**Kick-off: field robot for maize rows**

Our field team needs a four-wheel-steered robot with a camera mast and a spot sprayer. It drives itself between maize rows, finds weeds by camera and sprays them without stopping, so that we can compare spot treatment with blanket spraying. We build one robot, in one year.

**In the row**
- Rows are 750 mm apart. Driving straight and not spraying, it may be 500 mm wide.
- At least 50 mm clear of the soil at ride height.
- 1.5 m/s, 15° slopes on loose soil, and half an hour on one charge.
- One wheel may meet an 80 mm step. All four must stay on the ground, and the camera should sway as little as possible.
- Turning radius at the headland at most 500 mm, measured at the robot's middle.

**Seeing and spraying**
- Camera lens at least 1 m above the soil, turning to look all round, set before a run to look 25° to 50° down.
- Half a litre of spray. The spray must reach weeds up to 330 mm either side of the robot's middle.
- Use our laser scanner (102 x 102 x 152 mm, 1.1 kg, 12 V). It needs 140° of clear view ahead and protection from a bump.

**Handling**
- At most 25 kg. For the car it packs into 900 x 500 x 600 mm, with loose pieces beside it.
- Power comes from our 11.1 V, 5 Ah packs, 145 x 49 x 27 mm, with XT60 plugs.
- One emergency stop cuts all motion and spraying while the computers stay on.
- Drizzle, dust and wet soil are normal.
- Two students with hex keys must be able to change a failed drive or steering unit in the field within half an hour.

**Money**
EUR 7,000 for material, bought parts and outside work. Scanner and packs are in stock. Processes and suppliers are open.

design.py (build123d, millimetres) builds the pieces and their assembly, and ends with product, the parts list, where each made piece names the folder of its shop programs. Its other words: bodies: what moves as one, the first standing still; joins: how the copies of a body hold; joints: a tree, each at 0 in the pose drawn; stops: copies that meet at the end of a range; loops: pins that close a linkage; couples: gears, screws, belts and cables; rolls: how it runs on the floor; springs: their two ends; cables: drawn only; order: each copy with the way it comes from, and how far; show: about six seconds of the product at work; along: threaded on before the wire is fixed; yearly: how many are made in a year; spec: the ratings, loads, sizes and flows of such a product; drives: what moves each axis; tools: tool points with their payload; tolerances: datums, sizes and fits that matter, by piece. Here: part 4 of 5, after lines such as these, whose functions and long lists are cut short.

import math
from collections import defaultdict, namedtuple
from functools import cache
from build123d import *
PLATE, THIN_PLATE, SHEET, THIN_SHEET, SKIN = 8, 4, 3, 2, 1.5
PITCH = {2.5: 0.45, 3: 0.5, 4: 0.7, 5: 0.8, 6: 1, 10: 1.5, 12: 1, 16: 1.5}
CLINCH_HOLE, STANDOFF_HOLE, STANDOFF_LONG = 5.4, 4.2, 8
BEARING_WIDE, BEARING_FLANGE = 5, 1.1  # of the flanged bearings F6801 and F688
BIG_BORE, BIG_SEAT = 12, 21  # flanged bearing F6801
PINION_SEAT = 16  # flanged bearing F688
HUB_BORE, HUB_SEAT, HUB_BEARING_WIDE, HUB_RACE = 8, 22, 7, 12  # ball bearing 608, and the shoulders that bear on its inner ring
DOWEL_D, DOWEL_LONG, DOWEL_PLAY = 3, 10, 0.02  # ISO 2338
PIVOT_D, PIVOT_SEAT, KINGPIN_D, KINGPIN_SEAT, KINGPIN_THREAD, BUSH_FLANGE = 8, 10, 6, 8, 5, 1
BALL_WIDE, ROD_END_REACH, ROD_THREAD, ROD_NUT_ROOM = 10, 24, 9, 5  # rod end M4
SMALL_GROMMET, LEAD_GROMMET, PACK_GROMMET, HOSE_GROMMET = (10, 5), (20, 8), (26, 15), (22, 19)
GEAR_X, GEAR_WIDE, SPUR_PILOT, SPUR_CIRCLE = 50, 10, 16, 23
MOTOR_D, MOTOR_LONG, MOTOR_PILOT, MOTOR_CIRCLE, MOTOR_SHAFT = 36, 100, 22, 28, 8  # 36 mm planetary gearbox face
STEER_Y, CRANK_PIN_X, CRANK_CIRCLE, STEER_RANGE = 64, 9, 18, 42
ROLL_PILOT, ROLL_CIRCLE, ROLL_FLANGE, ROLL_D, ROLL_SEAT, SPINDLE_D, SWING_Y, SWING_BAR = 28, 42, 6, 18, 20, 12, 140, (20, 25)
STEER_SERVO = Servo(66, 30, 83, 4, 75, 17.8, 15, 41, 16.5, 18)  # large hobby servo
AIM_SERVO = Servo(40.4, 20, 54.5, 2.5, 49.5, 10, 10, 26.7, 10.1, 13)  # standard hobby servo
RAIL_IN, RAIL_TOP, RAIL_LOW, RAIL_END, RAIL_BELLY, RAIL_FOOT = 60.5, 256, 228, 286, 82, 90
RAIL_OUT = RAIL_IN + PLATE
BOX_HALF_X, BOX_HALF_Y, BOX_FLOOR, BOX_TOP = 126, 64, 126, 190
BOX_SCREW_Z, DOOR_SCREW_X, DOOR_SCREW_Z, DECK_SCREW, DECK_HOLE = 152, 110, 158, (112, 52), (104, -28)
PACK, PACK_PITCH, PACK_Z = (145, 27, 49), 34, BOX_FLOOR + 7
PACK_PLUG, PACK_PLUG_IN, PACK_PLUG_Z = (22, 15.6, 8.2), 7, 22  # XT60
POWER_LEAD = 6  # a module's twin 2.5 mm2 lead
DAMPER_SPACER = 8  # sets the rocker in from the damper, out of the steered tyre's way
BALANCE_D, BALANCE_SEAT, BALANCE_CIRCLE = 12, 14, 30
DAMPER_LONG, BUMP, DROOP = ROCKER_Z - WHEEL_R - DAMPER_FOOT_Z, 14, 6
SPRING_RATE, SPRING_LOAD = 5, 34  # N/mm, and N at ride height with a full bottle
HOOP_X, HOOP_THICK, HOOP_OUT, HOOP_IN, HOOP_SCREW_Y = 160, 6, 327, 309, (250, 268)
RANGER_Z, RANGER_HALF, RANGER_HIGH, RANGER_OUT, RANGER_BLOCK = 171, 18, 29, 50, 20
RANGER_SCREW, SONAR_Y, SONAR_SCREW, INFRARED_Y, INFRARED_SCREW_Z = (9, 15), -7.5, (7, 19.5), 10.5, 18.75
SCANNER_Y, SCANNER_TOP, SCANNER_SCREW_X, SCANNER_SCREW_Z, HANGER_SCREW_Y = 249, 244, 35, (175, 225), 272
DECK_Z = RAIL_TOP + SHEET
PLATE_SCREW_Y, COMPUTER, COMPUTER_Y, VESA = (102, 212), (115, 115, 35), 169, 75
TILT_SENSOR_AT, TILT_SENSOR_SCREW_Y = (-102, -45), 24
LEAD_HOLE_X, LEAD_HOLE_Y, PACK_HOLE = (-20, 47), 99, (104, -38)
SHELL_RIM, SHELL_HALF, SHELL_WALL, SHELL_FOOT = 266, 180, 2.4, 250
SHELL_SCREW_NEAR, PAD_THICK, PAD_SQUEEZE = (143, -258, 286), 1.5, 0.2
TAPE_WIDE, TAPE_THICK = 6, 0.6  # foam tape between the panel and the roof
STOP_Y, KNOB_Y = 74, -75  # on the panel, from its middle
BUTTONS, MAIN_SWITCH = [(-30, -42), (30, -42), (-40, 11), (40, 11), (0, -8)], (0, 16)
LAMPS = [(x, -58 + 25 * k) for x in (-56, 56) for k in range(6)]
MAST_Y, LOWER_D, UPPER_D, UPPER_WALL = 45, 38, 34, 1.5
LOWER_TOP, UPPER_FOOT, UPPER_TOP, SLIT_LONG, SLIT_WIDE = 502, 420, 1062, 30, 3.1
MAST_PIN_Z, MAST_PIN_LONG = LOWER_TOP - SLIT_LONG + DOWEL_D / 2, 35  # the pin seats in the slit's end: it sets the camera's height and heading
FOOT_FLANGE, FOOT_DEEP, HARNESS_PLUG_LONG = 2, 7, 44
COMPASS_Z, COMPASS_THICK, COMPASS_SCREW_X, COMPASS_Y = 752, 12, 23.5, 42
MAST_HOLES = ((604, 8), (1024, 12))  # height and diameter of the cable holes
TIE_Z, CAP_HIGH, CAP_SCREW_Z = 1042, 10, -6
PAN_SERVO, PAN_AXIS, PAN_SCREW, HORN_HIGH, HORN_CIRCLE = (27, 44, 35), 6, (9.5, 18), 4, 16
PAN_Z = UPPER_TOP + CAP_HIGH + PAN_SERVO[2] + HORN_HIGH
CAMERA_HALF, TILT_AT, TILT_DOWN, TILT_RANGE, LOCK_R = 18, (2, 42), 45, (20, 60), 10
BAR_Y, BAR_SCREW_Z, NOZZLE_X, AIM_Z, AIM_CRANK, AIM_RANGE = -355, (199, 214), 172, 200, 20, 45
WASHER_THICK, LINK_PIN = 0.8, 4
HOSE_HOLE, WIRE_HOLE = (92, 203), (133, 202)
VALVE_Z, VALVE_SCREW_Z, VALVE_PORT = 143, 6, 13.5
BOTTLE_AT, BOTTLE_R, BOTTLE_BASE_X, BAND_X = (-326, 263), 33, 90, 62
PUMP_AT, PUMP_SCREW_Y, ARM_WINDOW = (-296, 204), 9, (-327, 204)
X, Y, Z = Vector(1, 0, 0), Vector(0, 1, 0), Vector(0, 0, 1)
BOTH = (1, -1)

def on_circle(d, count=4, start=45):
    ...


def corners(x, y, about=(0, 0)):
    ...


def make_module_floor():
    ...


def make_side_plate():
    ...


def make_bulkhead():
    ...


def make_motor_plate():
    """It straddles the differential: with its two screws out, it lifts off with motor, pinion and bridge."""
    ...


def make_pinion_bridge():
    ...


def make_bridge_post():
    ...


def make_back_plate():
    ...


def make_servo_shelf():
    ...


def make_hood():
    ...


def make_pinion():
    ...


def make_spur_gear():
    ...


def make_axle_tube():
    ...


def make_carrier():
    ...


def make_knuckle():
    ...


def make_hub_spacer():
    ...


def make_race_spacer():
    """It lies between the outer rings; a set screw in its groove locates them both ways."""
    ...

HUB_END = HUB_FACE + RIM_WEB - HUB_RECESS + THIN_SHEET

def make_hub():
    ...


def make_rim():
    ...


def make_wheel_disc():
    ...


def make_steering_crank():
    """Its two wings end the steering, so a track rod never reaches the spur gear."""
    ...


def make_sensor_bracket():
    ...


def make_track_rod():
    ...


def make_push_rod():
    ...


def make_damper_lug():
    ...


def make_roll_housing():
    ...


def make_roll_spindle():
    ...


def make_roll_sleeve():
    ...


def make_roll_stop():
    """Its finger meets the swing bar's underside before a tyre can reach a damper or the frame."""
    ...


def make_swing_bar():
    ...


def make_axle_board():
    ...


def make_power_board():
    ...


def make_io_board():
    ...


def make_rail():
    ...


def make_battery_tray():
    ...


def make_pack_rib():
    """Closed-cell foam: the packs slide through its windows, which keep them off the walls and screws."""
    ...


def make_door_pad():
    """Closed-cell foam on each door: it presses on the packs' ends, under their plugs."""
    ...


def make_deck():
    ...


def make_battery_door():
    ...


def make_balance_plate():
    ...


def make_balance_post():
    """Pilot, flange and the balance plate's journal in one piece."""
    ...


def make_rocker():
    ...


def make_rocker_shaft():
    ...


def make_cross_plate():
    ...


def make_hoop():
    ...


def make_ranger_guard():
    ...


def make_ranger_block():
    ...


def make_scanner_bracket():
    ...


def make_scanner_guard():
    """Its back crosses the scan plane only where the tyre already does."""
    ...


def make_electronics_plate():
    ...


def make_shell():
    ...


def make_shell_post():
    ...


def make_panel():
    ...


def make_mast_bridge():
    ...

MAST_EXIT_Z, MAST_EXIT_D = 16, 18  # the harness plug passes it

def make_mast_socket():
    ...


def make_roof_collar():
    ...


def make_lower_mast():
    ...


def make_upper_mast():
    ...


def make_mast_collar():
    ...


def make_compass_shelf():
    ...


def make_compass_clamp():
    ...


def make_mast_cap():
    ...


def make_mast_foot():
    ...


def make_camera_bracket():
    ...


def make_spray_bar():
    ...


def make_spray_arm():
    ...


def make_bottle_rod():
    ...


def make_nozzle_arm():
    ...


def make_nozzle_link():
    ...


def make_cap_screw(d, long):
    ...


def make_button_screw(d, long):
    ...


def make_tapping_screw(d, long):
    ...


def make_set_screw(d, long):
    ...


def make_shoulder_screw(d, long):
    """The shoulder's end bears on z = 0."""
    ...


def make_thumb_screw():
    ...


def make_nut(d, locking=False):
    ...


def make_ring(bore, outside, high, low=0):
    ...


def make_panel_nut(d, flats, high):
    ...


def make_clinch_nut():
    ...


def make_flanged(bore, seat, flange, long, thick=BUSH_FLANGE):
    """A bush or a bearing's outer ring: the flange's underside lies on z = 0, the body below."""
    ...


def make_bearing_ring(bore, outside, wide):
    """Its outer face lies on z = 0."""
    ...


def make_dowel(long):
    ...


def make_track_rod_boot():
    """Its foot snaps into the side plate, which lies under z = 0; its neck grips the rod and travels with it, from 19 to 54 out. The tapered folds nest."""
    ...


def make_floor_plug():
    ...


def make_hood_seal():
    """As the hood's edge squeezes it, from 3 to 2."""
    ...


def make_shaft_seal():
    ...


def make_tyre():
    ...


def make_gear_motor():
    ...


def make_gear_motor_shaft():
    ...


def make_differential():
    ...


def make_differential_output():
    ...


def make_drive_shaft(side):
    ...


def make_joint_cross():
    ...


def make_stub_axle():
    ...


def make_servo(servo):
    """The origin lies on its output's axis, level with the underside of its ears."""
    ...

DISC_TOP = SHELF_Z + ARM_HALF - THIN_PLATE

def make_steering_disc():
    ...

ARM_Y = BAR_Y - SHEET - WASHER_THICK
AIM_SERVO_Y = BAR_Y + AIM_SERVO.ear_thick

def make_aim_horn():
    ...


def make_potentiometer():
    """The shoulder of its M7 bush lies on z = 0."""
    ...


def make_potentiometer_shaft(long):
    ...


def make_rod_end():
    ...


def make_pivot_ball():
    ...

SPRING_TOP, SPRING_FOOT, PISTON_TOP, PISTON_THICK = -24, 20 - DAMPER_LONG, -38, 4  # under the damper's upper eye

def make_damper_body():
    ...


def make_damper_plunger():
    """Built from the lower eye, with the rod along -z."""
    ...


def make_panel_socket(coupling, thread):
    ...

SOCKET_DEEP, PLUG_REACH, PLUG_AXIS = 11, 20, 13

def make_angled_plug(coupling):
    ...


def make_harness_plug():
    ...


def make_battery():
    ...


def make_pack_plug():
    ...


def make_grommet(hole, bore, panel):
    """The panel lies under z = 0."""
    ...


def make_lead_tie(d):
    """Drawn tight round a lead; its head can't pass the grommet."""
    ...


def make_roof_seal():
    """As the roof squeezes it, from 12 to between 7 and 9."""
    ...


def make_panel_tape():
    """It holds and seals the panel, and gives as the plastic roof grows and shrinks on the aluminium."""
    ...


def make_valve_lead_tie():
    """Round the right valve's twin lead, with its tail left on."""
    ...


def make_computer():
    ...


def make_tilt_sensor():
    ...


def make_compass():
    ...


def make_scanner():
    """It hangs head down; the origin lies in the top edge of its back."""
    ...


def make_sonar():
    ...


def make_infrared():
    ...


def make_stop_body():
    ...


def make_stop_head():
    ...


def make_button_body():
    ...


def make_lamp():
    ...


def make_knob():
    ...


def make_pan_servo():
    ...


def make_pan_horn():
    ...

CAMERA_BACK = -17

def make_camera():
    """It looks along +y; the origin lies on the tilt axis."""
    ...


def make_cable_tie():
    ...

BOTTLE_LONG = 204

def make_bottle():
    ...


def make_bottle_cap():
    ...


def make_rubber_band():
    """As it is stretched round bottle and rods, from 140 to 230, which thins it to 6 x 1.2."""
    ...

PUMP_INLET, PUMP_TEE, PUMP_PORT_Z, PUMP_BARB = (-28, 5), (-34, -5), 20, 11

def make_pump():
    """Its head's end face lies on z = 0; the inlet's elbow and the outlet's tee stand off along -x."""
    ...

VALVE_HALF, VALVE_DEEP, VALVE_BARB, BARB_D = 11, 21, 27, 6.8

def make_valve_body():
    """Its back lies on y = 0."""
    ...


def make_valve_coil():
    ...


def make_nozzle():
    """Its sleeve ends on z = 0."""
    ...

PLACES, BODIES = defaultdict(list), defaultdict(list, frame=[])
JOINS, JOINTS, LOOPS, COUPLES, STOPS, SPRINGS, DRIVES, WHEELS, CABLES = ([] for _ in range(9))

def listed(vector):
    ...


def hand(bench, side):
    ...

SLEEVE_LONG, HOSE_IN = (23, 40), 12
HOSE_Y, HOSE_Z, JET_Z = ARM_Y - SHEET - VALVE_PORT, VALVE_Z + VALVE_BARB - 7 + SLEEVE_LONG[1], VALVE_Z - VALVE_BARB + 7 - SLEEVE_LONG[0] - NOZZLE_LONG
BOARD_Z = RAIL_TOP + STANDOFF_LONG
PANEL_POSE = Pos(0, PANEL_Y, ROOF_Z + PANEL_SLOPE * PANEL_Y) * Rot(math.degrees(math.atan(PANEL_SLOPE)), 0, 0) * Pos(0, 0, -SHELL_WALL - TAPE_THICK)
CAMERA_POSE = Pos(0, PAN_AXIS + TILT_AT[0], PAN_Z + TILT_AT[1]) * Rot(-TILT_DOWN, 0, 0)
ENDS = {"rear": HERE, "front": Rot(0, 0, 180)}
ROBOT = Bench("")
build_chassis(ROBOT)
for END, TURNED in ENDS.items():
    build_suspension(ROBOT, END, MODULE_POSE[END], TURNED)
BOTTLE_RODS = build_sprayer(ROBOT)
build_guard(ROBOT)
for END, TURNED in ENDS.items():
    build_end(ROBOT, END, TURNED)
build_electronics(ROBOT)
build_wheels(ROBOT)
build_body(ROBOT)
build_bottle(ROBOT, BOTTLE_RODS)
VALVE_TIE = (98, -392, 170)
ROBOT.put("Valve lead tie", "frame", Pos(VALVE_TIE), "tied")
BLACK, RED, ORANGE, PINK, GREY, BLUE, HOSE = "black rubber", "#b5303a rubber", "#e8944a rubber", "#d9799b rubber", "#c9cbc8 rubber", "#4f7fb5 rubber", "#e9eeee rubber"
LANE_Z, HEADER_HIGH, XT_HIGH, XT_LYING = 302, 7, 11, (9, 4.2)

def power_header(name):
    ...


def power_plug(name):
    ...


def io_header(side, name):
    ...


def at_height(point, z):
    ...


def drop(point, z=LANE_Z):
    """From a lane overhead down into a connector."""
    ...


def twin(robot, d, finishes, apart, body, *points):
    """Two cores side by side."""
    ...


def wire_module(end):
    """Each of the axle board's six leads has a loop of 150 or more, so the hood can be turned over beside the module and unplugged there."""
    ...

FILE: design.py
def wire_deck(robot):
    for k in (-1, 0, 1):
        plug = Vector(PACK[0] / 2 - PACK_PLUG_IN + PACK_PLUG[0], k * PACK_PITCH, PACK_Z + PACK_PLUG_Z)
        lower, upper = Vector(*DECK_HOLE, BOX_TOP) + X * 3.4 * k, Vector(*PACK_HOLE, RAIL_TOP) + X * 3.4 * k
        twin(robot, 3, (RED, BLACK), Y * 5, "frame", plug, plug + X * (14 + 4 * k), lower - Z * 12, lower + Z * 16, upper - Z * 12, at_height(upper, LANE_Z), *drop(power_plug(f"pack {k + 2}")))
    face, port_z = COMPUTER_Y - COMPUTER[1] / 2, DECK_Z + 18
    robot.lead(3.5, BLACK, "frame", (-40, -face, port_z), (-40, 12 - face, port_z), (-40, 12 - face, LANE_Z), *drop(power_header("rear computer")))
    robot.lead(3.5, BLACK, "frame", (-36, face, port_z), (-36, face - 30, port_z), (-40, 36, LANE_Z), *drop(power_header("front computer")))
    robot.lead(4, BLUE, "frame", (52, -face, port_z + 8), (52, -60, 298), (52, 60, 298), (52, face, port_z + 8))
    for side in BOTH:
        robot.lead(3.5, GREY, "frame", *drop(power_header(hand(robot, side) + " IO"), LANE_Z + 6)[::-1], *drop(io_header(side, "bus"), LANE_Z + 6))
    sensor = Vector(*TILT_SENSOR_AT, DECK_Z + 20)
    robot.lead(2.5, GREY, "frame", *drop(sensor, LANE_Z - 6)[::-1], *drop(io_header(-1, "tilt"), LANE_Z - 6))
    back, riser = Vector(0, SCANNER_Y, sum(SCANNER_SCREW_Z) / 2), SCANNER_Y - 8
    robot.lead(4, BLUE, "frame", back + X * 6, back + Vector(6, -19, 0), (6, riser, 240), (6, riser, port_z), (6, face + COMPUTER[1], port_z))
    robot.lead(3.5, BLACK, "frame", back - X * 6, back + Vector(-6, -19, 0), (-6, riser, 240), (-6, riser, LANE_Z), (-6, face, LANE_Z), (-34, 60, LANE_Z + 4), *drop(power_header("scanner"), LANE_Z + 4))


def wire_corner(robot, end, e, side):
    """The two rangers' leads come out under the shell's rim and drop beside the hoop."""
    spot = lambda x, y, z: Vector(side * x, e * y, z)
    back, gap_z = HOOP_X + HOOP_THICK + THIN_SHEET + RANGER_BLOCK, (RAIL_TOP + THIN_PLATE + SHELL_RIM) / 2
    robot.lead(2.5, ORANGE, "frame", *drop(io_header(side, f"{end} sonar"), LANE_Z - 10)[::-1], spot(118, 120, LANE_Z - 10), spot(118, 246, 286), spot(126, 268, gap_z), spot(137, 287, gap_z), spot(139, 290, 200),
               spot(156, 304, RANGER_Z + 4), spot(177, 304, RANGER_Z + 4), spot(177, HOOP_OUT - SONAR_Y, RANGER_Z + 4), spot(back, HOOP_OUT - SONAR_Y, RANGER_Z + 4))
    robot.lead(2, RED, "frame", *drop(io_header(side, f"{end} infrared"), LANE_Z - 14)[::-1], spot(110, 120, LANE_Z - 14), spot(110, 250, 284), spot(111, 272, gap_z), spot(111, 291, gap_z), spot(110, 291, 216),
               spot(150, 303, RANGER_Z - 4), spot(180, 303, RANGER_Z - 4), spot(180, HOOP_OUT - INFRARED_Y, RANGER_Z - 4), spot(back, HOOP_OUT - INFRARED_Y, RANGER_Z - 4))


def wire_panel(robot):
    """Each side's wires are gathered into one sleeve and one keyed plug. All four panel leads have a loop that lets the shell lift clear of the lower mast."""
    under = lambda x, y, z: (PANEL_POSE * Pos(x, y, z)).position
    for side in BOTH:
        tails = [*(under(x, y, -9) for x, y in LAMPS if x * side > 0), *(under(x, y, -18) for x, y in BUTTONS[(1 + side) // 2::2]), *([under(-14, KNOB_Y, -5)] if side < 0 else [])]
        sleeve, plug = Vector(side * 40, -180, LANE_Z + 18), io_header(side, "panel")
        for tail in tails:
            twin(robot, 1.2, (GREY, BLACK), X * 1.4, "frame", *drop(tail, sleeve.Z)[::-1], sleeve + Y * 10, sleeve)
        robot.lead(6, GREY, "frame", sleeve, sleeve - Y * 24, (side * 96, sleeve.Y - 24, LANE_Z + 10), (side * 96, 0, LANE_Z + 10), *drop(plug, LANE_Z + 10))
    for d, tail, name, x in ((1.8, under(0, STOP_Y, -26), "stop", -20), (2.2, under(*MAIN_SWITCH, -18), "main switch", 22)):
        twin(robot, d, (RED, RED), X * 2.5, "frame", *drop(tail, LANE_Z + 24)[::-1], (0, -190, LANE_Z + 22), (x, -190, LANE_Z + 18), *drop(power_header(name), LANE_Z + 18))


def coiled(start, radius, foot, turns):
    """A coiled cord that leaves a plug on the mast's axis and ends at height foot, as (point, way)."""
    ease = lambda t: min(t, 1) ** 2 * (3 - 2 * min(t, 1))
    at = lambda t: Vector(0, MAST_Y, start + (foot - start) * t * (1.5 - 0.5 * t)) + (X * radius * ease(2.6 * t)).rotate(Axis.Z, 360 * turns * (t ** 3 - 1))
    return [(at(t), (at(t + 0.001) - at(t)).normalized()) for t in (math.sqrt(k / 32) for k in range(33))]


def wire_mast(robot):
    """The upper mast's three leads are threaded up from its foot, small plugs first, and end in the harness socket there."""
    skin, (compass_z, _), (head_z, _), out_z, foot_z = MAST_Y - UPPER_D / 2, *MAST_HOLES, DECK_Z + MAST_EXIT_Z, UPPER_FOOT - FOOT_FLANGE
    past_pin = lambda x, y: [(x, MAST_Y + y, MAST_PIN_Z + 40), (x, MAST_Y + y, MAST_PIN_Z - 10), (x / 3, MAST_Y + y / 3, foot_z + SOCKET_DEEP)]
    down = lambda s: [(1.7 * s, skin - 2.4, TIE_Z + 14), (1.7 * s, skin - 2.4, head_z + 4), (1.7 * s, MAST_Y, head_z - 14), (1.7 * s, MAST_Y, head_z - 60), *past_pin(6 * s, 2)]
    back = lambda y: (Pos(0, MAST_Y, 0) * CAMERA_POSE * Pos(0, CAMERA_BACK - y, 0)).position
    joint = (-6, 13, PAN_Z + 10)
    robot.lead(2.5, GREY, "tilt", back(0), back(14), "pan", (3, 16, PAN_Z + 44), (6, 20, PAN_Z + 22))
    robot.lead(5, BLUE, "pan", (6, 20, PAN_Z + 22), joint)
    # the loop is long enough to wrap half way round the head
    robot.lead(3, BLACK, "pan", joint, (-13, -16, PAN_Z + 2), "frame", (-16, -28, PAN_Z - 26), (-12, -2, UPPER_TOP + 2), *down(-1))
    servo = Vector(-7, MAST_Y - PAN_SERVO[1] / 2, UPPER_TOP + CAP_HIGH + 6)
    robot.lead(2.5, BLACK, "frame", servo, servo + Vector(0, -8, -5), *down(1))
    compass = Vector(0, MAST_Y + COMPASS_Y, COMPASS_Z + COMPASS_THICK)
    robot.lead(2.5, GREY, "frame", compass, compass - Z * 50, (26, 60, 692), (30, 40, 652), (24, 24, 626), (0, skin - 12, compass_z + 4), (0, MAST_Y - 6, compass_z - 3), (-5, MAST_Y - 5, compass_z - 40), *past_pin(-5, -5))
    # the coiled cord lets the plug come out of the lower tube; outside the socket it parts into three tails
    fork = Vector(0, MAST_Y + 38, out_z)
    cord = [*coiled(foot_z - HARNESS_PLUG_LONG, 12.5, out_z + 6, 2.5), (Vector(5, MAST_Y + 14, out_z + 1), Vector(-0.6, 0.8, 0)), (fork, Y)]
    CABLES.append({"d": 4, "finish": BLACK, "through": [["frame", listed(p), listed(way)] for p, way in cord]})
    robot.lead(3, BLACK, "frame", fork, fork + Y * (COMPUTER_Y - COMPUTER[1] / 2 - fork.Y))
    robot.lead(2.5, BLACK, "frame", fork, fork + Y * 9, (40, fork.Y + 6, LANE_Z - 18), *drop(io_header(1, "mast"), LANE_Z - 12))
    robot.lead(2.5, GREY, "frame", fork, fork + Y * 9, (-30, fork.Y + 4, LANE_Z - 4), *drop(io_header(-1, "mast"), LANE_Z - 4))


def plumb_sprayer(robot):
    port = lambda at, way: Vector(PUMP_PORT_Z + way * PUMP_BARB - RAIL_OUT, PUMP_AT[0] + at[0], PUMP_AT[1] + at[1])
    inlet = port(PUMP_INLET, -1)
    spout = Vector(BOTTLE_BASE_X - BOTTLE_LONG - 29, *BOTTLE_AT)
    robot.lead(6, HOSE, "frame", spout, spout - X * 46, (-192, -376, 226), (-140, -392, 198), (-95, -386, 200), (-95, BAR_Y + 4, 207), (-95, inlet.Y, inlet.Z), inlet)
    for side in BOTH:
        nozzle, tee, x = hand(robot, side) + " nozzle", port(PUMP_TEE, side), side * (HOSE_HOLE[0] - 2)
        across_bar = [tee + X * 6, (-8, -318, tee.Z), (40, -318, tee.Z), (62, tee.Y, tee.Z + 2)] if side > 0 else []
        top = Vector(side * NOZZLE_X, HOSE_Y, HOSE_Z)
        robot.lead(6, HOSE, "frame", tee, *across_bar, (x, tee.Y, tee.Z + 1), (x, HOSE_Y - 2, tee.Z + 1), (side * 134, HOSE_Y - 2, 219), nozzle, top + Z * 26, top - Z * HOSE_IN)  # solvent-bonded into its sleeve
        coil = Vector(side * NOZZLE_X, ARM_Y - SHEET - VALVE_DEEP - 14, VALVE_Z)
        loop = [coil - X * 8.5, (133, -395, 151), "frame", Vector(VALVE_TIE) - Z * 13, Vector(VALVE_TIE) + Z * 18, (116, -388, 204)] if side > 0 else [coil + Z * 8.5, coil + Z * 42, "frame", (-150, -384, 186)]
        hole = Vector(side * WIRE_HOLE[0], BAR_Y, WIRE_HOLE[1])
        twin(robot, 1.4, (PINK, PINK), (1, 0.6, 0.8), nozzle, *loop, hole - Y * 14, hole + Y * 20, (side * 124, -300, 207), (side * 88, -280, 234), (side * 88, -256, 240), (side * 88, -256, LANE_Z - 2), *drop(io_header(side, "valve"), LANE_Z - 2))
    servo, motor = Vector(22, AIM_SERVO_Y + AIM_SERVO.down, AIM_Z + 6), Vector(58 - RAIL_OUT, *PUMP_AT)
    robot.lead(2.5, ORANGE, "frame", servo, servo + Y * 20, (15, -244, 228), (15, -244, LANE_Z), *drop(io_header(1, "servo")))
    twin(robot, 1.6, (RED, BLACK), (1.5, 1.5, 0), "frame", motor, motor + X * 14, (-10, -244, 228), (-10, -244, LANE_Z + 3), *drop(io_header(-1, "pump"), LANE_Z + 3))


for END, SENSE in zip(ENDS, (-1, 1)):
    wire_module(END)
    for SIDE in BOTH:
        wire_corner(ROBOT, END, SENSE, SIDE)
wire_deck(ROBOT)
wire_panel(ROBOT)
wire_mast(ROBOT)
plumb_sprayer(ROBOT)


# ================================================================ what it is made of
HUB_BEARING, PINION_BEARING, BIG_BEARING = "ball bearing 608-2RS, 8 x 22 x 7", "flanged ball bearing F688-2RS, 8 x 16 x 5", "flanged ball bearing F6801-2RS, 12 x 21 x 5"
GEAR_MOTOR = "planetary gear motor 36 mm, 550 motor, 27:1, 12 V 15 A, 110 W, 520 rpm, 2 N m, with keyed shaft and optical encoder"
DIFFERENTIAL = "model car differential gearbox, steel bevel gears, two output cups"
UNIVERSAL = "model car universal drive shaft, 14 mm joint, 8 mm stub axle, 40 deg"
BIG_SERVO = "large metal-geared hobby servo 66 x 30, 6 V 3 A, 4 N m, with disc horn"
SMALL_SERVO = "standard-size metal-geared hobby servo, 12 V 1 A, 1 N m, with aluminium horn"
PAN_DRIVE = "bus servo 27 x 44 x 35, 360 deg, 12 V 1.2 A, 1.5 N m, with horn"
ANGLE_SENSOR, MENU_ENCODER = "rotary potentiometer 16 mm, 10k linear, M7 bush, D shaft", "rotary encoder 16 mm, 24 detents, M7 bush, D shaft"
ROD_END = "female rod end M4 with a collared ball, 10 wide, tilts 20 deg"
DAMPER = (f"coil-over oil damper with bump rubber, {DAMPER_LONG:g} between eyes, {BUMP + DROOP} stroke, "
          f"spring {SPRING_RATE} N/mm, {SPRING_TOP - SPRING_FOOT + SPRING_LOAD / SPRING_RATE:g} free")
STOP_BUTTON = "emergency stop button 16 mm, 25 mm head, latching, twist release, 1 NC, 3 A"
BOTTLE = "bottle 0.5 l, spout cap with a weighted suction tube and a one-way air valve"
BAND = "rubber band 70 x 8 x 1.5, 140 round when free"
VALVE = "miniature solenoid valve 2/2, normally closed, 12 V 2 W, brass, 6 mm barbs"


def made(name, material, finish):
    return {"folder": name.lower().replace(" ", "_"), "material": material, "finish": finish}


def standard(name, finish="stainless steel"):
    return {"bought": name, "finish": finish}


def bought(name, material, finish, grams, threads=()):
    return {"bought": name, "material": material, "finish": finish, "grams": grams, **({"threads": threads} if threads else {})}


def male(d, start, end, pitch=None):
    return [{"male": True, "d": d, "pitch": pitch or PITCH[d], "from": [0, 0, start], "to": [0, 0, end]}]


def female(d, mouths, way, deep, pitch=None):
    return [{"male": False, "d": d, "pitch": pitch or PITCH[d], "from": listed(at), "to": listed(Vector(at) + way * deep)} for at in mouths]


MADE = {  # the 420 and the 42CrMo4 bar are bought quenched and tempered, to 600 MPa yield and 30 HRC
    ("aluminium 5052-H32", "aluminium"): ["Module floor", "Hood", "Sensor bracket", "Battery tray", "Deck", "Battery door", "Ranger guard", "Scanner bracket",
        "Electronics plate", "Camera bracket"],
    ("aluminium 6061-T6", "aluminium"): ["Side plate", "Bulkhead", "Motor plate", "Back plate", "Servo shelf", "Damper lug", "Roll housing", "Roll stop", "Swing bar",
        "Rail", "Balance plate", "Balance post", "Rocker", "Rocker shaft", "Cross plate", "Hoop", "Mast bridge", "Mast socket", "Roof collar", "Lower mast", "Upper mast",
        "Mast cap", "Mast foot", "Spray arm", "Bottle rod", "Pinion bridge", "Wheel disc", "Scanner guard"],
    ("aluminium 7075-T6", "aluminium"): ["Axle tube", "Carrier", "Knuckle", "Hub", "Hub spacer", "Race spacer", "Bridge post", "Steering crank", "Spray bar", "Nozzle arm", "Nozzle link"],
    ("aluminium 6061-T6", "black anodised"): ["Mast collar"],
    ("aluminium 5052-H32", "white paint"): ["Panel"],
    ("alloy steel 42CrMo4", "blackened steel"): ["Pinion", "Spur gear"],
    ("stainless steel 420", "stainless steel"): ["Track rod", "Push rod", "Roll spindle", "Roll sleeve"],
    ("foam", "black foam"): ["Pack rib", "Door pad"],
    ("PA6", "black plastic"): ["Rim"],
    ("acetal (POM)", "#6d7c84 plastic"): ["Compass shelf", "Compass clamp"],
    ("PA12", "black plastic"): ["Ranger block", "Shell post"],
    ("ABS", "#3a69a8 paint"): ["Shell"],
    ("FR4", "green"): ["Axle board", "Power board", "IO board"],
}
PIECES = {
    **{name: made(name, *stock) for stock, names in MADE.items() for name in names},
    "Guard rod": made("Bottle rod", "aluminium 6061-T6", "aluminium"),
    "Cap screw M2.5x5": standard("ISO4762 M2.5x5"),
    "Cap screw M2.5x8": standard("ISO4762 M2.5x8"),
    "Cap screw M3x14": standard("ISO4762 M3x14"),
    "Cap screw M3x16": standard("ISO4762 M3x16"),
    "Cap screw M4x12": standard("ISO4762 M4x12"),
    "Cap screw M4x14": standard("ISO4762 M4x14"),
    "Cap screw M4x16": standard("ISO4762 M4x16"),
    "Cap screw M4x20": standard("ISO4762 M4x20"),
    "Cap screw M4x22": standard("ISO4762 M4x22"),
    "Cap screw M4x25": standard("ISO4762 M4x25"),
    "Cap screw M4x35": standard("ISO4762 M4x35"),
    "Cap screw M5x10": standard("ISO4762 M5x10"),
    "Cap screw M5x14": standard("ISO4762 M5x14"),
    "Cap screw M6x12": standard("ISO4762 M6x12"),
    "Button screw M3x6": standard("ISO7380 M3x6"),
    "Button screw M3x8": standard("ISO7380 M3x8"),
    "Button screw M3x10": standard("ISO7380 M3x10"),
    "Button screw M4x8": standard("ISO7380 M4x8"),
    "Button screw M4x10": standard("ISO7380 M4x10"),
    "Button screw M4x12": standard("ISO7380 M4x12"),
    "Button screw M4x16": standard("ISO7380 M4x16"),
    "Tapping screw 2.2x6.5": standard("TAPPING 2.2x6.5"),
    "Tapping screw 2.9x13": standard("TAPPING 2.9x13"),
    "Tapping screw 2.9x16": standard("TAPPING 2.9x16"),
    "Set screw M3x4": standard("ISO4026 M3x4"),
    "Set screw M4x6": standard("ISO4026 M4x6"),
    "Set screw M5x6": standard("ISO4026 M5x6"),
    "Nut M4": standard("ISO4032 M4"),
    "Lock nut M4": standard("ISO10511 M4"),
    "Lock nut M5": standard("ISO7040 M5"),
    "Lock nut M10": standard("ISO7040 M10"),
    "Dowel": standard("ISO2338 3x10"),
    "Mast pin": standard("ISO2338 3x35"),
    "Large washer M3": bought("large washer ISO 7093 M3, 3.2 x 9 x 0.8", "stainless steel 304", "stainless steel", 0.35),
    "Large washer M6": bought("large washer ISO 7093 M6, 6.4 x 18 x 1.6", "stainless steel 304", "stainless steel", 2.8),
    "Washer M5": standard("ISO7089 M5"),
    "Washer M10": standard("ISO7089 M10"),
    "Wave washer": standard("DIN137 M3"),
    "Nylon washer": standard("NYLON M4", "white plastic"),
    "Clinch nut": standard("CLINCH M4"),
    "Standoff": standard("STANDOFF M3x8"),
    "Insert": standard("INSERT M3x6", "brass"),
    "Link screw": bought("stainless shoulder screw 4 x 4, thread M3 x 3 long", "stainless steel 304", "stainless steel", 1.4, male(3, 0, -3)),
    "Kingpin": bought("shoulder screw 6 x 6, thread M5 x 6 long, 12.9, zinc flake", "alloy steel 42CrMo4", "zinc steel", 4.7, male(KINGPIN_THREAD, 0, -6)),
    "Pivot screw": bought("stainless shoulder screw 8 x 10, thread M6 x 11 long", "stainless steel 304", "stainless steel", 11, male(6, 0, -11)),
    "Thumb screw": bought("knurled thumb screw M4 x 8, with collar, head 16 x 9.5", "stainless steel 304", "stainless steel", 8, male(4, 0, -8)),
    "Panel nut M7": bought("thin panel nut M7 x 0.75, 10 across flats", "brass", "nickel", 0.8, female(7, [(0, 0, 0)], Z, 2, 0.75)),
    "Panel nut M12": bought("thin panel nut M12 x 0.75, 14 across flats", "brass", "nickel", 1.1, female(12, [(0, 0, 0)], Z, 3, 0.75)),
    "Panel nut M16": bought("thin panel nut M16 x 1, 19 across flats", "brass", "nickel", 2, female(16, [(0, 0, 0)], Z, 3, 1)),
    "Rubber washer": bought("rubber washer 3 x 8 x 1.5", "rubber EPDM", "black rubber", 0.1),
    "Grommet 10": bought("slit rubber grommet for a hole of 10 mm, 10 x 5, 3 mm panel", "rubber EPDM", "black rubber", 0.8),
    "Grommet 20": bought("slit rubber grommet for a hole of 20 mm, 20 x 8, 3 mm panel", "rubber EPDM", "black rubber", 2.8),
    "Grommet 26": bought("slit rubber grommet for a hole of 26 mm, 26 x 15, 3 mm panel", "rubber EPDM", "black rubber", 3.7),
    "Cable bush": bought("slit rubber cable bush for a hole of 18 mm, 18.2 x 14 x 8", "rubber EPDM", "black rubber", 1),
    "Floor plug": bought("rubber blanking plug for a hole of 8 mm, 3 mm panel", "rubber EPDM", "black rubber", 0.5),
    "Track rod boot": bought("tapered push rod bellows for a hole of 28 mm, 8 mm panel, 5.6 neck stretched on a 6 mm rod, 16 to 58 long", "rubber CR", "black rubber", 6),
    "Hood seal": bought("self-adhesive closed-cell EPDM foam strip 6 x 3, 150 long", "foam", "black foam", 0.4),
    "Valve lead tie": bought("nylon cable tie 2.5 wide", "pa6", "white plastic", 0.3),
    "Grommet 22": bought("rubber grommet for a hole of 22 mm, 22 x 19, 8 mm panel", "rubber EPDM", "black rubber", 2.1),
    "Power lead tie": bought("nylon cable tie 2.5 wide, as cord grip", "pa6", "white plastic", 0.2),
    "Bus lead tie": bought("nylon cable tie 2.5 wide, as cord grip", "pa6", "white plastic", 0.2),
    "Roof seal": bought("closed-cell EPDM foam ring 37 x 50 x 12", "foam", "black foam", 1.5),
    "Panel tape": bought(f"double-sided closed-cell acrylic foam tape {TAPE_WIDE} x {TAPE_THICK}, 655 long", "foam", "white foam", 1.7),
    "Kingpin bush": bought("flanged plain bush 6 x 8 x 5, flange 12, plastic", "filled pa6 with solid lubricant", "dark grey plastic", 0.2),
    "Pivot bush": bought("flanged plain bush 8 x 10 x 7.5, flange 15, plastic", "filled pa6 with solid lubricant", "dark grey plastic", 0.45),
    "Balance bush": bought("flanged plain bush 12 x 14 x 7.5, flange 20, plastic", "filled pa6 with solid lubricant", "dark grey plastic", 0.7),
    "Roll bush": bought("flanged plain bush 18 x 20 x 12, flange 26, plastic", "filled pa6 with solid lubricant", "dark grey plastic", 1.4),
    "Hub bearing outer ring": bought(HUB_BEARING, "bearing steel", "steel", 8.5),
    "Hub bearing inner ring": bought(HUB_BEARING, "bearing steel", "steel", 3.7),

    "Pinion bearing outer ring": bought(PINION_BEARING, "bearing steel", "steel", 3.2),
    "Pinion bearing inner ring": bought(PINION_BEARING, "bearing steel", "steel", 1.4),
    "Bearing 12 outer ring": bought(BIG_BEARING, "bearing steel", "steel", 4.7),
    "Bearing 12 inner ring": bought(BIG_BEARING, "bearing steel", "steel", 2.2),
    "Shaft seal": bought("radial lip seal 6 x 16 x 5, NBR", "rubber NBR", "black rubber", 1.5),
    "Tyre": bought("model truck tyre 210 mm, chevron lugs, cut down to 62 wide", "rubber NR", "#3b3d3a rubber", 430),
    "Gear motor": bought(GEAR_MOTOR, "steel", "steel", 480, female(3, [(x, y, 0) for x, y in on_circle(MOTOR_CIRCLE)], -Z, 7)),
    "Gear motor shaft": bought(GEAR_MOTOR, "steel C45", "steel", 15),
    "Differential": bought(DIFFERENTIAL, "steel", "dark grey steel", 120, female(3, [(x, y, GEAR_X) for x, y in on_circle(SPUR_CIRCLE)], -Z, 8)),
    "Differential output": bought(DIFFERENTIAL, "hardened steel", "blackened steel", 11),
    "Short drive shaft": bought(UNIVERSAL, "hardened steel", "steel", 22),
    "Long drive shaft": bought(UNIVERSAL, "hardened steel", "steel", 41),
    "Joint cross": bought(UNIVERSAL, "hardened steel", "steel", 3),
    "Stub axle": bought(UNIVERSAL, "hardened steel", "steel", 22, male(5, HUB_END - 1, HUB_END + 8)),
    "Steering servo": bought(BIG_SERVO, "pa6, glass-filled", "black plastic", 195),
    "Steering servo disc": bought(BIG_SERVO, "aluminium", "aluminium", 10, female(3, [(x, y, DISC_TOP) for x, y in on_circle(CRANK_CIRCLE)], -Z, 5)),
    "Angle sensor": bought(ANGLE_SENSOR, "zinc steel", "zinc steel", 6, male(7, 0, 6.5, 0.75)),
    "Angle sensor shaft": bought(ANGLE_SENSOR, "aluminium", "aluminium", 1.3),
    "Rod end": bought(ROD_END, "stainless steel 304", "stainless steel", 7.5, female(4, [(0, 0, -ROD_END_REACH)], Z, ROD_THREAD + 2)),
    "Rod end ball": bought(ROD_END, "bearing steel", "chrome", 2.6),
    "Damper": bought(DAMPER, "aluminium", "black anodised", 22),
    "Damper plunger": bought(DAMPER, "steel", "steel", 14),
    "Damper spring": bought(DAMPER, "spring steel", "black paint", 7.5),
    "Damper ball": bought(DAMPER, "bearing steel", "chrome", 2.6),
    "Damper spacer": bought("spacer sleeve 4.2 x 10 x 8", "aluminium", "aluminium", 1.4),
    "Board rest": bought("self-adhesive nylon board support 8 x 5", "pa6", "white plastic", 0.25),
    "Module socket": bought("keyed circular panel socket, M12 coupling, L-coded, M16 x 1.5 rear thread, 4 poles of 16 A", "brass", "nickel", 14, male(16, 0, -PLATE) + male(12, 4, 11, 1)),
    "Module plug": bought("keyed angled circular plug M12, L-coded, 4 poles of 16 A", "pa6", "black plastic", 12, female(12, [(0, 0, 4)], Z, 7, 1)),
    "Bus socket": bought("keyed circular panel socket, M8 coupling, A-coded, M12 x 1 rear thread, 4 poles of 3 A", "brass", "nickel", 8, male(12, 0, -PLATE) + male(8, 4, 11, 1)),
    "Bus plug": bought("keyed angled circular plug M8, A-coded, 4 poles of 3 A", "pa6", "black plastic", 6, female(8, [(0, 0, 4)], Z, 7, 1)),
    "Harness socket": bought("keyed circular panel socket, M12 coupling, A-coded, M16 x 1.5 rear thread, 12 poles of 1.5 A", "brass", "nickel", 14, male(16, 0, -PLATE) + male(12, 4, 11, 1)),
    "Harness plug": bought("keyed straight circular plug M12, A-coded, 12 poles of 1.5 A, on a shielded coiled cord", "pa6", "black plastic", 14, female(12, [(0, 0, 4)], Z, 7, 1)),
    "Battery": bought("lithium-polymer pack 3S, 11.1 V, 5 Ah, 25 C, with protection, thermistor and XT60 socket", "lithium polymer", "#2a4f9a plastic", 400),
    "Pack plug": bought("keyed battery plug XT60, 30 A", "pa6", "yellow plastic", 4),
    "Computer": bought("fanless embedded computer 115 x 115 x 35, 5 V 10 W, USB, Ethernet, CAN", "aluminium", "black anodised", 500, female(3, [(x, y, 0) for x, y in corners(VESA / 2, VESA / 2)], Z, 7)),
    "Tilt sensor": bought("gyro-stabilised tilt sensor, 5 V 0.4 W, serial", "aluminium", "dark grey paint", 55, female(3, [(0, s * TILT_SENSOR_SCREW_Y, 0) for s in BOTH], Z, 7)),
    "Compass": bought("electronic compass in a sealed case, 5 V 0.1 W", "ABS", "#6d7c84 plastic", 30),
    "Laser scanner": bought("laser scanner 270 deg, 0.5 deg steps, 25 Hz, 12 V 10 W, Ethernet", "aluminium", "dark grey paint", 1100, female(5, [(s * SCANNER_SCREW_X, 0, z - SCANNER_TOP) for s in BOTH for z in SCANNER_SCREW_Z], Y, 9)),
    "Ultrasonic ranger": bought("ultrasonic ranger 40 kHz, 5 V 0.1 W, I2C", "aluminium", "aluminium", 11),
    "Infrared ranger": bought("infrared ranger 10 to 80 cm, 5 V 0.2 W", "ABS", "black plastic", 4),
    "Stop button": bought(STOP_BUTTON, "pa6", "black plastic", 10, male(16, 0, -10, 1)),
    "Stop button head": bought(STOP_BUTTON, "pa6", "red plastic", 5),
    "Push button": bought("sealed push button 12 mm, momentary, black, 24 V 1 A", "pa6", "black plastic", 4, male(12, 0, -10, 0.75)),
    "Main switch": bought("sealed latching push switch 12 mm, on-off, black, 24 V 6 A", "pa6", "black plastic", 5, male(12, 0, -10, 0.75)),
    "Lamp": bought("3 mm LED in a flanged panel holder, 2 V 10 mA", "pa6", "dark grey plastic", 0.4),
    "Menu encoder": bought(MENU_ENCODER, "zinc steel", "zinc steel", 6, male(7, 0, 6.5, 0.75)),
    "Menu encoder shaft": bought(MENU_ENCODER, "aluminium", "aluminium", 1.3),
    "Knob": bought("fluted push-on knob 30 x 17 for a 6 mm D shaft", "ABS", "chrome", 11),
    "Pan servo": bought(PAN_DRIVE, "pa6, glass-filled", "#33393a plastic", 57, female(2.5, [(x, y, 0) for x, y in corners(*PAN_SCREW)], Z, 7)),
    "Pan horn": bought(PAN_DRIVE, "aluminium", "aluminium", 4, female(2.5, [(x, y, 0) for x, y in on_circle(HORN_CIRCLE)], -Z, HORN_HIGH - 0.3)),
    "Camera": bought("USB colour camera 28 mm with wide lens, 5 V 1 W", "ABS", "black plastic", 38, [t for s in BOTH for t in female(3, [(s * CAMERA_HALF, 0, 0)], -X * s, 7)] + female(3, [(CAMERA_HALF, 0, -LOCK_R)], -X, 7)),
    "Cable tie": bought("nylon cable tie 4.5 wide", "pa6", "white plastic", 0.7),
    "Aim servo": bought(SMALL_SERVO, "pa6, glass-filled", "black plastic", 54),
    "Aim horn": bought(SMALL_SERVO, "aluminium", "#1e9ad6 paint", 4),
    "Bottle": bought(BOTTLE, "HDPE", "#e6edf0 plastic", 42, male(28, BOTTLE_LONG + 4, BOTTLE_LONG + 14, 3)),
    "Bottle cap": bought(BOTTLE, "PP", "#35b4e6 plastic", 6, female(28, [(0, 0, BOTTLE_LONG + 1)], Z, 13, 3)),
    "Red band": bought(BAND + ", red", "rubber NR", "#e07a8c rubber", 1.8),
    "Tan band": bought(BAND + ", natural", "rubber NR", "#d9c48e rubber", 1.8),
    "Pump": bought("diaphragm pump 12 V 6 W, 1 l/min, 1.5 bar, with bypass and outlet tee for 4 mm hose", "PP", "light grey plastic", 70, female(3, [(s * PUMP_SCREW_Y, 0, 0) for s in BOTH], Z, 8)),
    "Valve": bought(VALVE, "brass", "brass", 48, female(3, [(0, 0, s * VALVE_SCREW_Z) for s in BOTH], -Y, 7)),
    "Valve coil": bought(VALVE, "steel", "nickel", 28),
    "Nozzle": bought("jet nozzle 1 mm with a 6 mm hose barb", "acetal (POM)", "white plastic", 5),
    "Nozzle sleeve": bought("polyurethane hose 9 x 6, 23 long", "TPU", "#4fb0c4 plastic", 1),
    "Hose sleeve": bought("polyurethane hose 9 x 6, 40 long", "TPU", "#4fb0c4 plastic", 1.7),
}

if __name__ == "__main__":
    assembly = Compound(children=[
        *[at * make_module_floor() for at in PLACES["Module floor"]],  # Module floor
        *[at * make_hood() for at in PLACES["Hood"]],  # Hood
        *[at * make_sensor_bracket() for at in PLACES["Sensor bracket"]],  # Sensor bracket
        *[at * make_battery_tray() for at in PLACES["Battery tray"]],  # Battery tray
        *[at * make_deck() for at in PLACES["Deck"]],  # Deck
        *[at * make_battery_door() for at in PLACES["Battery door"]],  # Battery door
        *[at * make_pack_rib() for at in PLACES["Pack rib"]],  # Pack rib
        *[at * make_door_pad() for at in PLACES["Door pad"]],  # Door pad
        *[at * make_ranger_guard() for at in PLACES["Ranger guard"]],  # Ranger guard
        *[at * make_scanner_bracket() for at in PLACES["Scanner bracket"]],  # Scanner bracket
        *[at * make_electronics_plate() for at in PLACES["Electronics plate"]],  # Electronics plate
        *[at * make_camera_bracket() for at in PLACES["Camera bracket"]],  # Camera bracket
        *[at * make_side_plate() for at in PLACES["Side plate"]],  # Side plate
        *[at * make_bulkhead() for at in PLACES["Bulkhead"]],  # Bulkhead
        *[at * make_motor_plate() for at in PLACES["Motor plate"]],  # Motor plate
        *[at * make_pinion_bridge() for at in PLACES["Pinion bridge"]],  # Pinion bridge
        *[at * make_bridge_post() for at in PLACES["Bridge post"]],  # Bridge post
        *[at * make_back_plate() for at in PLACES["Back plate"]],  # Back plate
        *[at * make_servo_shelf() for at in PLACES["Servo shelf"]],  # Servo shelf
        *[at * make_damper_lug() for at in PLACES["Damper lug"]],  # Damper lug
        *[at * make_roll_housing() for at in PLACES["Roll housing"]],  # Roll housing
        *[at * make_roll_sleeve() for at in PLACES["Roll sleeve"]],  # Roll sleeve
        *[at * make_roll_stop() for at in PLACES["Roll stop"]],  # Roll stop
        *[at * make_swing_bar() for at in PLACES["Swing bar"]],  # Swing bar
        *[at * make_rail() for at in PLACES["Rail"]],  # Rail
        *[at * make_balance_plate() for at in PLACES["Balance plate"]],  # Balance plate
        *[at * make_balance_post() for at in PLACES["Balance post"]],  # Balance post
        *[at * make_rocker() for at in PLACES["Rocker"]],  # Rocker
        *[at * make_rocker_shaft() for at in PLACES["Rocker shaft"]],  # Rocker shaft
        *[at * make_cross_plate() for at in PLACES["Cross plate"]],  # Cross plate
        *[at * make_hoop() for at in PLACES["Hoop"]],  # Hoop
        *[at * make_mast_bridge() for at in PLACES["Mast bridge"]],  # Mast bridge
        *[at * make_mast_socket() for at in PLACES["Mast socket"]],  # Mast socket
        *[at * make_roof_collar() for at in PLACES["Roof collar"]],  # Roof collar
        *[at * make_lower_mast() for at in PLACES["Lower mast"]],  # Lower mast
        *[at * make_upper_mast() for at in PLACES["Upper mast"]],  # Upper mast
        *[at * make_mast_cap() for at in PLACES["Mast cap"]],  # Mast cap
        *[at * make_mast_foot() for at in PLACES["Mast foot"]],  # Mast foot
        *[at * make_spray_arm() for at in PLACES["Spray arm"]],  # Spray arm
        *[at * make_bottle_rod() for at in PLACES["Bottle rod"]],  # Bottle rod
        *[at * make_bottle_rod() for at in PLACES["Guard rod"]],  # Guard rod
        *[at * make_scanner_guard() for at in PLACES["Scanner guard"]],  # Scanner guard
        *[at * make_axle_tube() for at in PLACES["Axle tube"]],  # Axle tube
        *[at * make_carrier() for at in PLACES["Carrier"]],  # Carrier
        *[at * make_knuckle() for at in PLACES["Knuckle"]],  # Knuckle
        *[at * make_hub() for at in PLACES["Hub"]],  # Hub
        *[at * make_hub_spacer() for at in PLACES["Hub spacer"]],  # Hub spacer
        *[at * make_race_spacer() for at in PLACES["Race spacer"]],  # Race spacer
        *[at * make_wheel_disc() for at in PLACES["Wheel disc"]],  # Wheel disc
        *[at * make_steering_crank() for at in PLACES["Steering crank"]],  # Steering crank
        *[at * make_spray_bar() for at in PLACES["Spray bar"]],  # Spray bar
        *[at * make_nozzle_arm() for at in PLACES["Nozzle arm"]],  # Nozzle arm
        *[at * make_nozzle_link() for at in PLACES["Nozzle link"]],  # Nozzle link
        *[at * make_mast_collar() for at in PLACES["Mast collar"]],  # Mast collar
        *[at * make_panel() for at in PLACES["Panel"]],  # Panel
        *[at * make_pinion() for at in PLACES["Pinion"]],  # Pinion
        *[at * make_spur_gear() for at in PLACES["Spur gear"]],  # Spur gear
        *[at * make_track_rod() for at in PLACES["Track rod"]],  # Track rod
        *[at * make_push_rod() for at in PLACES["Push rod"]],  # Push rod
        *[at * make_roll_spindle() for at in PLACES["Roll spindle"]],  # Roll spindle
        *[at * make_rim() for at in PLACES["Rim"]],  # Rim
        *[at * make_compass_shelf() for at in PLACES["Compass shelf"]],  # Compass shelf
        *[at * make_compass_clamp() for at in PLACES["Compass clamp"]],  # Compass clamp
        *[at * make_ranger_block() for at in PLACES["Ranger block"]],  # Ranger block
        *[at * make_shell_post() for at in PLACES["Shell post"]],  # Shell post
        *[at * make_shell() for at in PLACES["Shell"]],  # Shell
        *[at * make_axle_board() for at in PLACES["Axle board"]],  # Axle board
        *[at * make_power_board() for at in PLACES["Power board"]],  # Power board
        *[at * make_io_board() for at in PLACES["IO board"]],  # IO board
        *[at * make_cap_screw(2.5, 5) for at in PLACES["Cap screw M2.5x5"]],  # Cap screw M2.5x5
        *[at * make_cap_screw(2.5, 8) for at in PLACES["Cap screw M2.5x8"]],  # Cap screw M2.5x8
        *[at * make_cap_screw(3, 14) for at in PLACES["Cap screw M3x14"]],  # Cap screw M3x14
        *[at * make_cap_screw(3, 16) for at in PLACES["Cap screw M3x16"]],  # Cap screw M3x16
        *[at * make_cap_screw(4, 12) for at in PLACES["Cap screw M4x12"]],  # Cap screw M4x12
        *[at * make_cap_screw(4, 14) for at in PLACES["Cap screw M4x14"]],  # Cap screw M4x14
        *[at * make_cap_screw(4, 16) for at in PLACES["Cap screw M4x16"]],  # Cap screw M4x16
        *[at * make_cap_screw(4, 20) for at in PLACES["Cap screw M4x20"]],  # Cap screw M4x20
        *[at * make_cap_screw(4, 22) for at in PLACES["Cap screw M4x22"]],  # Cap screw M4x22
        *[at * make_cap_screw(4, 25) for at in PLACES["Cap screw M4x25"]],  # Cap screw M4x25
        *[at * make_cap_screw(4, 35) for at in PLACES["Cap screw M4x35"]],  # Cap screw M4x35
        *[at * make_cap_screw(5, 10) for at in PLACES["Cap screw M5x10"]],  # Cap screw M5x10
        *[at * make_cap_screw(5, 14) for at in PLACES["Cap screw M5x14"]],  # Cap screw M5x14
        *[at * make_cap_screw(6, 12) for at in PLACES["Cap screw M6x12"]],  # Cap screw M6x12
        *[at * make_button_screw(3, 6) for at in PLACES["Button screw M3x6"]],  # Button screw M3x6
        *[at * make_button_screw(3, 8) for at in PLACES["Button screw M3x8"]],  # Button screw M3x8
        *[at * make_button_screw(3, 10) for at in PLACES["Button screw M3x10"]],  # Button screw M3x10
        *[at * make_button_screw(4, 8) for at in PLACES["Button screw M4x8"]],  # Button screw M4x8
        *[at * make_button_screw(4, 10) for at in PLACES["Button screw M4x10"]],  # Button screw M4x10
        *[at * make_button_screw(4, 12) for at in PLACES["Button screw M4x12"]],  # Button screw M4x12
        *[at * make_button_screw(4, 16) for at in PLACES["Button screw M4x16"]],  # Button screw M4x16
        *[at * make_tapping_screw(2.2, 6.5) for at in PLACES["Tapping screw 2.2x6.5"]],  # Tapping screw 2.2x6.5
        *[at * make_tapping_screw(2.9, 13) for at in PLACES["Tapping screw 2.9x13"]],  # Tapping screw 2.9x13
        *[at * make_tapping_screw(2.9, 16) for at in PLACES["Tapping screw 2.9x16"]],  # Tapping screw 2.9x16
        *[at * make_set_screw(3, 4) for at in PLACES["Set screw M3x4"]],  # Set screw M3x4
        *[at * make_set_screw(4, 6) for at in PLACES["Set screw M4x6"]],  # Set screw M4x6
        *[at * make_set_screw(5, 6) for at in PLACES["Set screw M5x6"]],  # Set screw M5x6
        *[at * make_nut(4) for at in PLACES["Nut M4"]],  # Nut M4
        *[at * make_nut(4, True) for at in PLACES["Lock nut M4"]],  # Lock nut M4
        *[at * make_nut(5, True) for at in PLACES["Lock nut M5"]],  # Lock nut M5
        *[at * make_nut(10, True) for at in PLACES["Lock nut M10"]],  # Lock nut M10
        *[at * make_dowel(DOWEL_LONG) for at in PLACES["Dowel"]],  # Dowel
        *[at * make_dowel(MAST_PIN_LONG) for at in PLACES["Mast pin"]],  # Mast pin
        *[at * make_ring(3.2, 9, WASHER_THICK) for at in PLACES["Large washer M3"]],  # Large washer M3
        *[at * make_ring(6.4, 18, 1.6) for at in PLACES["Large washer M6"]],  # Large washer M6
        *[at * make_ring(5.3, 10, 1) for at in PLACES["Washer M5"]],  # Washer M5
        *[at * make_ring(10.5, 20, 2) for at in PLACES["Washer M10"]],  # Washer M10
        *[at * make_ring(3.2, 7, 0.5) for at in PLACES["Wave washer"]],  # Wave washer
        *[at * make_ring(4.3, 9, WASHER_THICK) for at in PLACES["Nylon washer"]],  # Nylon washer
        *[at * make_clinch_nut() for at in PLACES["Clinch nut"]],  # Clinch nut
        *[at * make_ring(3, STANDOFF_HOLE, STANDOFF_LONG) for at in PLACES["Standoff"]],  # Standoff
        *[at * make_ring(3, 4, 6, -6) for at in PLACES["Insert"]],  # Insert
        *[at * make_shoulder_screw(4, 4) for at in PLACES["Link screw"]],  # Link screw
        *[at * make_shoulder_screw(KINGPIN_D, 6) for at in PLACES["Kingpin"]],  # Kingpin
        *[at * make_shoulder_screw(8, 10) for at in PLACES["Pivot screw"]],  # Pivot screw
        *[at * make_thumb_screw() for at in PLACES["Thumb screw"]],  # Thumb screw
        *[at * make_panel_nut(7, 10, 2) for at in PLACES["Panel nut M7"]],  # Panel nut M7
        *[at * make_panel_nut(12, 14, 3) for at in PLACES["Panel nut M12"]],  # Panel nut M12
        *[at * make_panel_nut(16, 19, 3) for at in PLACES["Panel nut M16"]],  # Panel nut M16
        *[at * make_ring(3.1, 8, PAD_THICK) for at in PLACES["Rubber washer"]],  # Rubber washer
        *[at * make_grommet(*SMALL_GROMMET, SHEET) for at in PLACES["Grommet 10"]],  # Grommet 10
        *[at * make_grommet(*LEAD_GROMMET, SHEET) for at in PLACES["Grommet 20"]],  # Grommet 20
        *[at * make_grommet(*PACK_GROMMET, SHEET) for at in PLACES["Grommet 26"]],  # Grommet 26
        *[at * make_floor_plug() for at in PLACES["Floor plug"]],  # Floor plug
        *[at * make_track_rod_boot() for at in PLACES["Track rod boot"]],  # Track rod boot
        *[at * make_hood_seal() for at in PLACES["Hood seal"]],  # Hood seal
        *[at * make_valve_lead_tie() for at in PLACES["Valve lead tie"]],  # Valve lead tie
        *[at * make_grommet(*HOSE_GROMMET, PLATE) for at in PLACES["Grommet 22"]],  # Grommet 22
        *[at * make_lead_tie(POWER_LEAD) for at in PLACES["Power lead tie"]],  # Power lead tie
        *[at * make_lead_tie(3) for at in PLACES["Bus lead tie"]],  # Bus lead tie
        *[at * make_roof_seal() for at in PLACES["Roof seal"]],  # Roof seal
        *[at * make_panel_tape() for at in PLACES["Panel tape"]],  # Panel tape
        *[at * make_flanged(KINGPIN_D, KINGPIN_SEAT, 12, 5) for at in PLACES["Kingpin bush"]],  # Kingpin bush
        *[at * make_flanged(BALANCE_D, BALANCE_SEAT, 20, 7.5) for at in PLACES["Balance bush"]],  # Balance bush
        *[at * make_flanged(ROLL_D, ROLL_SEAT, 26, 12) for at in PLACES["Roll bush"]],  # Roll bush
        *[at * make_flanged(PIVOT_D, PIVOT_SEAT, 15, 7.5) for at in PLACES["Pivot bush"]],  # Pivot bush
        *[at * make_bearing_ring(12.6, HUB_SEAT, HUB_BEARING_WIDE) for at in PLACES["Hub bearing outer ring"]],  # Hub bearing outer ring
        *[at * make_ring(HUB_BORE, 12.5, HUB_BEARING_WIDE, -HUB_BEARING_WIDE) for at in PLACES["Hub bearing inner ring"]],  # Hub bearing inner ring
        *[at * make_flanged(10.7, PINION_SEAT, 18, BEARING_WIDE, BEARING_FLANGE) for at in PLACES["Pinion bearing outer ring"]],  # Pinion bearing outer ring
        *[at * make_ring(MOTOR_SHAFT, 10.6, BEARING_WIDE, BEARING_FLANGE - BEARING_WIDE) for at in PLACES["Pinion bearing inner ring"]],  # Pinion bearing inner ring
        *[at * make_flanged(15, BIG_SEAT, 23, BEARING_WIDE, BEARING_FLANGE) for at in PLACES["Bearing 12 outer ring"]],  # Bearing 12 outer ring
        *[at * make_ring(BIG_BORE, 14.9, BEARING_WIDE, BEARING_FLANGE - BEARING_WIDE) for at in PLACES["Bearing 12 inner ring"]],  # Bearing 12 inner ring
        *[at * make_shaft_seal() for at in PLACES["Shaft seal"]],  # Shaft seal
        *[at * make_tyre() for at in PLACES["Tyre"]],  # Tyre
        *[at * make_gear_motor() for at in PLACES["Gear motor"]],  # Gear motor
        *[at * make_gear_motor_shaft() for at in PLACES["Gear motor shaft"]],  # Gear motor shaft
        *[at * make_differential() for at in PLACES["Differential"]],  # Differential
        *[at * make_differential_output() for at in PLACES["Differential output"]],  # Differential output
        *[at * make_drive_shaft(1) for at in PLACES["Short drive shaft"]],  # Short drive shaft
        *[at * make_drive_shaft(-1) for at in PLACES["Long drive shaft"]],  # Long drive shaft
        *[at * make_joint_cross() for at in PLACES["Joint cross"]],  # Joint cross
        *[at * make_stub_axle() for at in PLACES["Stub axle"]],  # Stub axle
        *[at * make_servo(STEER_SERVO) for at in PLACES["Steering servo"]],  # Steering servo
        *[at * make_steering_disc() for at in PLACES["Steering servo disc"]],  # Steering servo disc
        *[at * make_potentiometer() for at in PLACES["Angle sensor"]],  # Angle sensor
        *[at * make_potentiometer_shaft(16.5) for at in PLACES["Angle sensor shaft"]],  # Angle sensor shaft
        *[at * make_rod_end() for at in PLACES["Rod end"]],  # Rod end
        *[at * make_pivot_ball() for at in PLACES["Rod end ball"]],  # Rod end ball
        *[at * make_damper_body() for at in PLACES["Damper"]],  # Damper
        *[at * make_damper_plunger() for at in PLACES["Damper plunger"]],  # Damper plunger
        *[at * make_ring(16.2, 20, SPRING_TOP - SPRING_FOOT) for at in PLACES["Damper spring"]],  # Damper spring
        *[at * make_pivot_ball() for at in PLACES["Damper ball"]],  # Damper ball
        *[at * make_ring(4.2, 10, DAMPER_SPACER) for at in PLACES["Damper spacer"]],  # Damper spacer
        *[at * make_ring(14, MAST_EXIT_D + 0.2, 8) for at in PLACES["Cable bush"]],  # Cable bush
        *[at * make_ring(3, 8, BOARD_Z - DECK_Z) for at in PLACES["Board rest"]],  # Board rest
        *[at * make_panel_socket(12, 16) for at in PLACES["Module socket"]],  # Module socket
        *[at * make_panel_socket(8, 12) for at in PLACES["Bus socket"]],  # Bus socket
        *[at * make_panel_socket(12, 16) for at in PLACES["Harness socket"]],  # Harness socket
        *[at * make_angled_plug(12) for at in PLACES["Module plug"]],  # Module plug
        *[at * make_angled_plug(8) for at in PLACES["Bus plug"]],  # Bus plug
        *[at * make_harness_plug() for at in PLACES["Harness plug"]],  # Harness plug
        *[at * make_battery() for at in PLACES["Battery"]],  # Battery
        *[at * make_pack_plug() for at in PLACES["Pack plug"]],  # Pack plug
        *[at * make_computer() for at in PLACES["Computer"]],  # Computer
        *[at * make_tilt_sensor() for at in PLACES["Tilt sensor"]],  # Tilt sensor
        *[at * make_compass() for at in PLACES["Compass"]],  # Compass
        *[at * make_scanner() for at in PLACES["Laser scanner"]],  # Laser scanner
        *[at * make_sonar() for at in PLACES["Ultrasonic ranger"]],  # Ultrasonic ranger
        *[at * make_infrared() for at in PLACES["Infrared ranger"]],  # Infrared ranger
        *[at * make_stop_body() for at in PLACES["Stop button"]],  # Stop button
        *[at * make_stop_head() for at in PLACES["Stop button head"]],  # Stop button head
        *[at * make_button_body() for at in PLACES["Push button"]],  # Push button
        *[at * make_button_body() for at in PLACES["Main switch"]],  # Main switch
        *[at * make_lamp() for at in PLACES["Lamp"]],  # Lamp
        *[at * make_potentiometer() for at in PLACES["Menu encoder"]],  # Menu encoder
        *[at * make_potentiometer_shaft(17) for at in PLACES["Menu encoder shaft"]],  # Menu encoder shaft
        *[at * make_knob() for at in PLACES["Knob"]],  # Knob
        *[at * make_pan_servo() for at in PLACES["Pan servo"]],  # Pan servo
        *[at * make_pan_horn() for at in PLACES["Pan horn"]],  # Pan horn
        *[at * make_camera() for at in PLACES["Camera"]],  # Camera
        *[at * make_cable_tie() for at in PLACES["Cable tie"]],  # Cable tie
        *[at * make_servo(AIM_SERVO) for at in PLACES["Aim servo"]],  # Aim servo
        *[at * make_aim_horn() for at in PLACES["Aim horn"]],  # Aim horn
        *[at * make_bottle() for at in PLACES["Bottle"]],  # Bottle
        *[at * make_bottle_cap() for at in PLACES["Bottle cap"]],  # Bottle cap
        *[at * make_rubber_band() for at in PLACES["Red band"]],  # Red band
        *[at * make_rubber_band() for at in PLACES["Tan band"]],  # Tan band
        *[at * make_pump() for at in PLACES["Pump"]],  # Pump
        *[at * make_valve_body() for at in PLACES["Valve"]],  # Valve
        *[at * make_valve_coil() for at in PLACES["Valve coil"]],  # Valve coil
        *[at * make_nozzle() for at in PLACES["Nozzle"]],  # Nozzle
        *[at * make_ring(6, 9, SLEEVE_LONG[0]) for at in PLACES["Nozzle sleeve"]],  # Nozzle sleeve
        *[at * make_ring(6, 9, SLEEVE_LONG[1]) for at in PLACES["Hose sleeve"]],  # Hose sleeve
    ])

product = {
    "name": "Four-wheel-steered field robot with camera mast and spot sprayer",
    "yearly": 1,
    "pieces": PIECES,
    "bodies": dict(BODIES),
    "joins": JOINS,
    "joints": JOINTS,
    "loops": LOOPS,
    "couples": COUPLES,
    "stops": STOPS,
    "springs": SPRINGS,
    "drives": DRIVES,
    # At a module's first fitting the bulkhead is lined up with the side plate's bearing and the motor plate with the gears; both are screwed down,
    # and their dowel holes are drilled and reamed from below, through the floor. The three pieces then stay together as a set.
    "tolerances": {"together": [["Module floor", "Bulkhead"], ["Module floor", "Motor plate"]]},
    "rolls": {"along": [0, 1, 0], "wheels": WHEELS},
    "tools": [{"on": "Bottle-1", "at": [0, *BOTTLE_AT], "payload_kg": 0.5}],  # the spray liquid
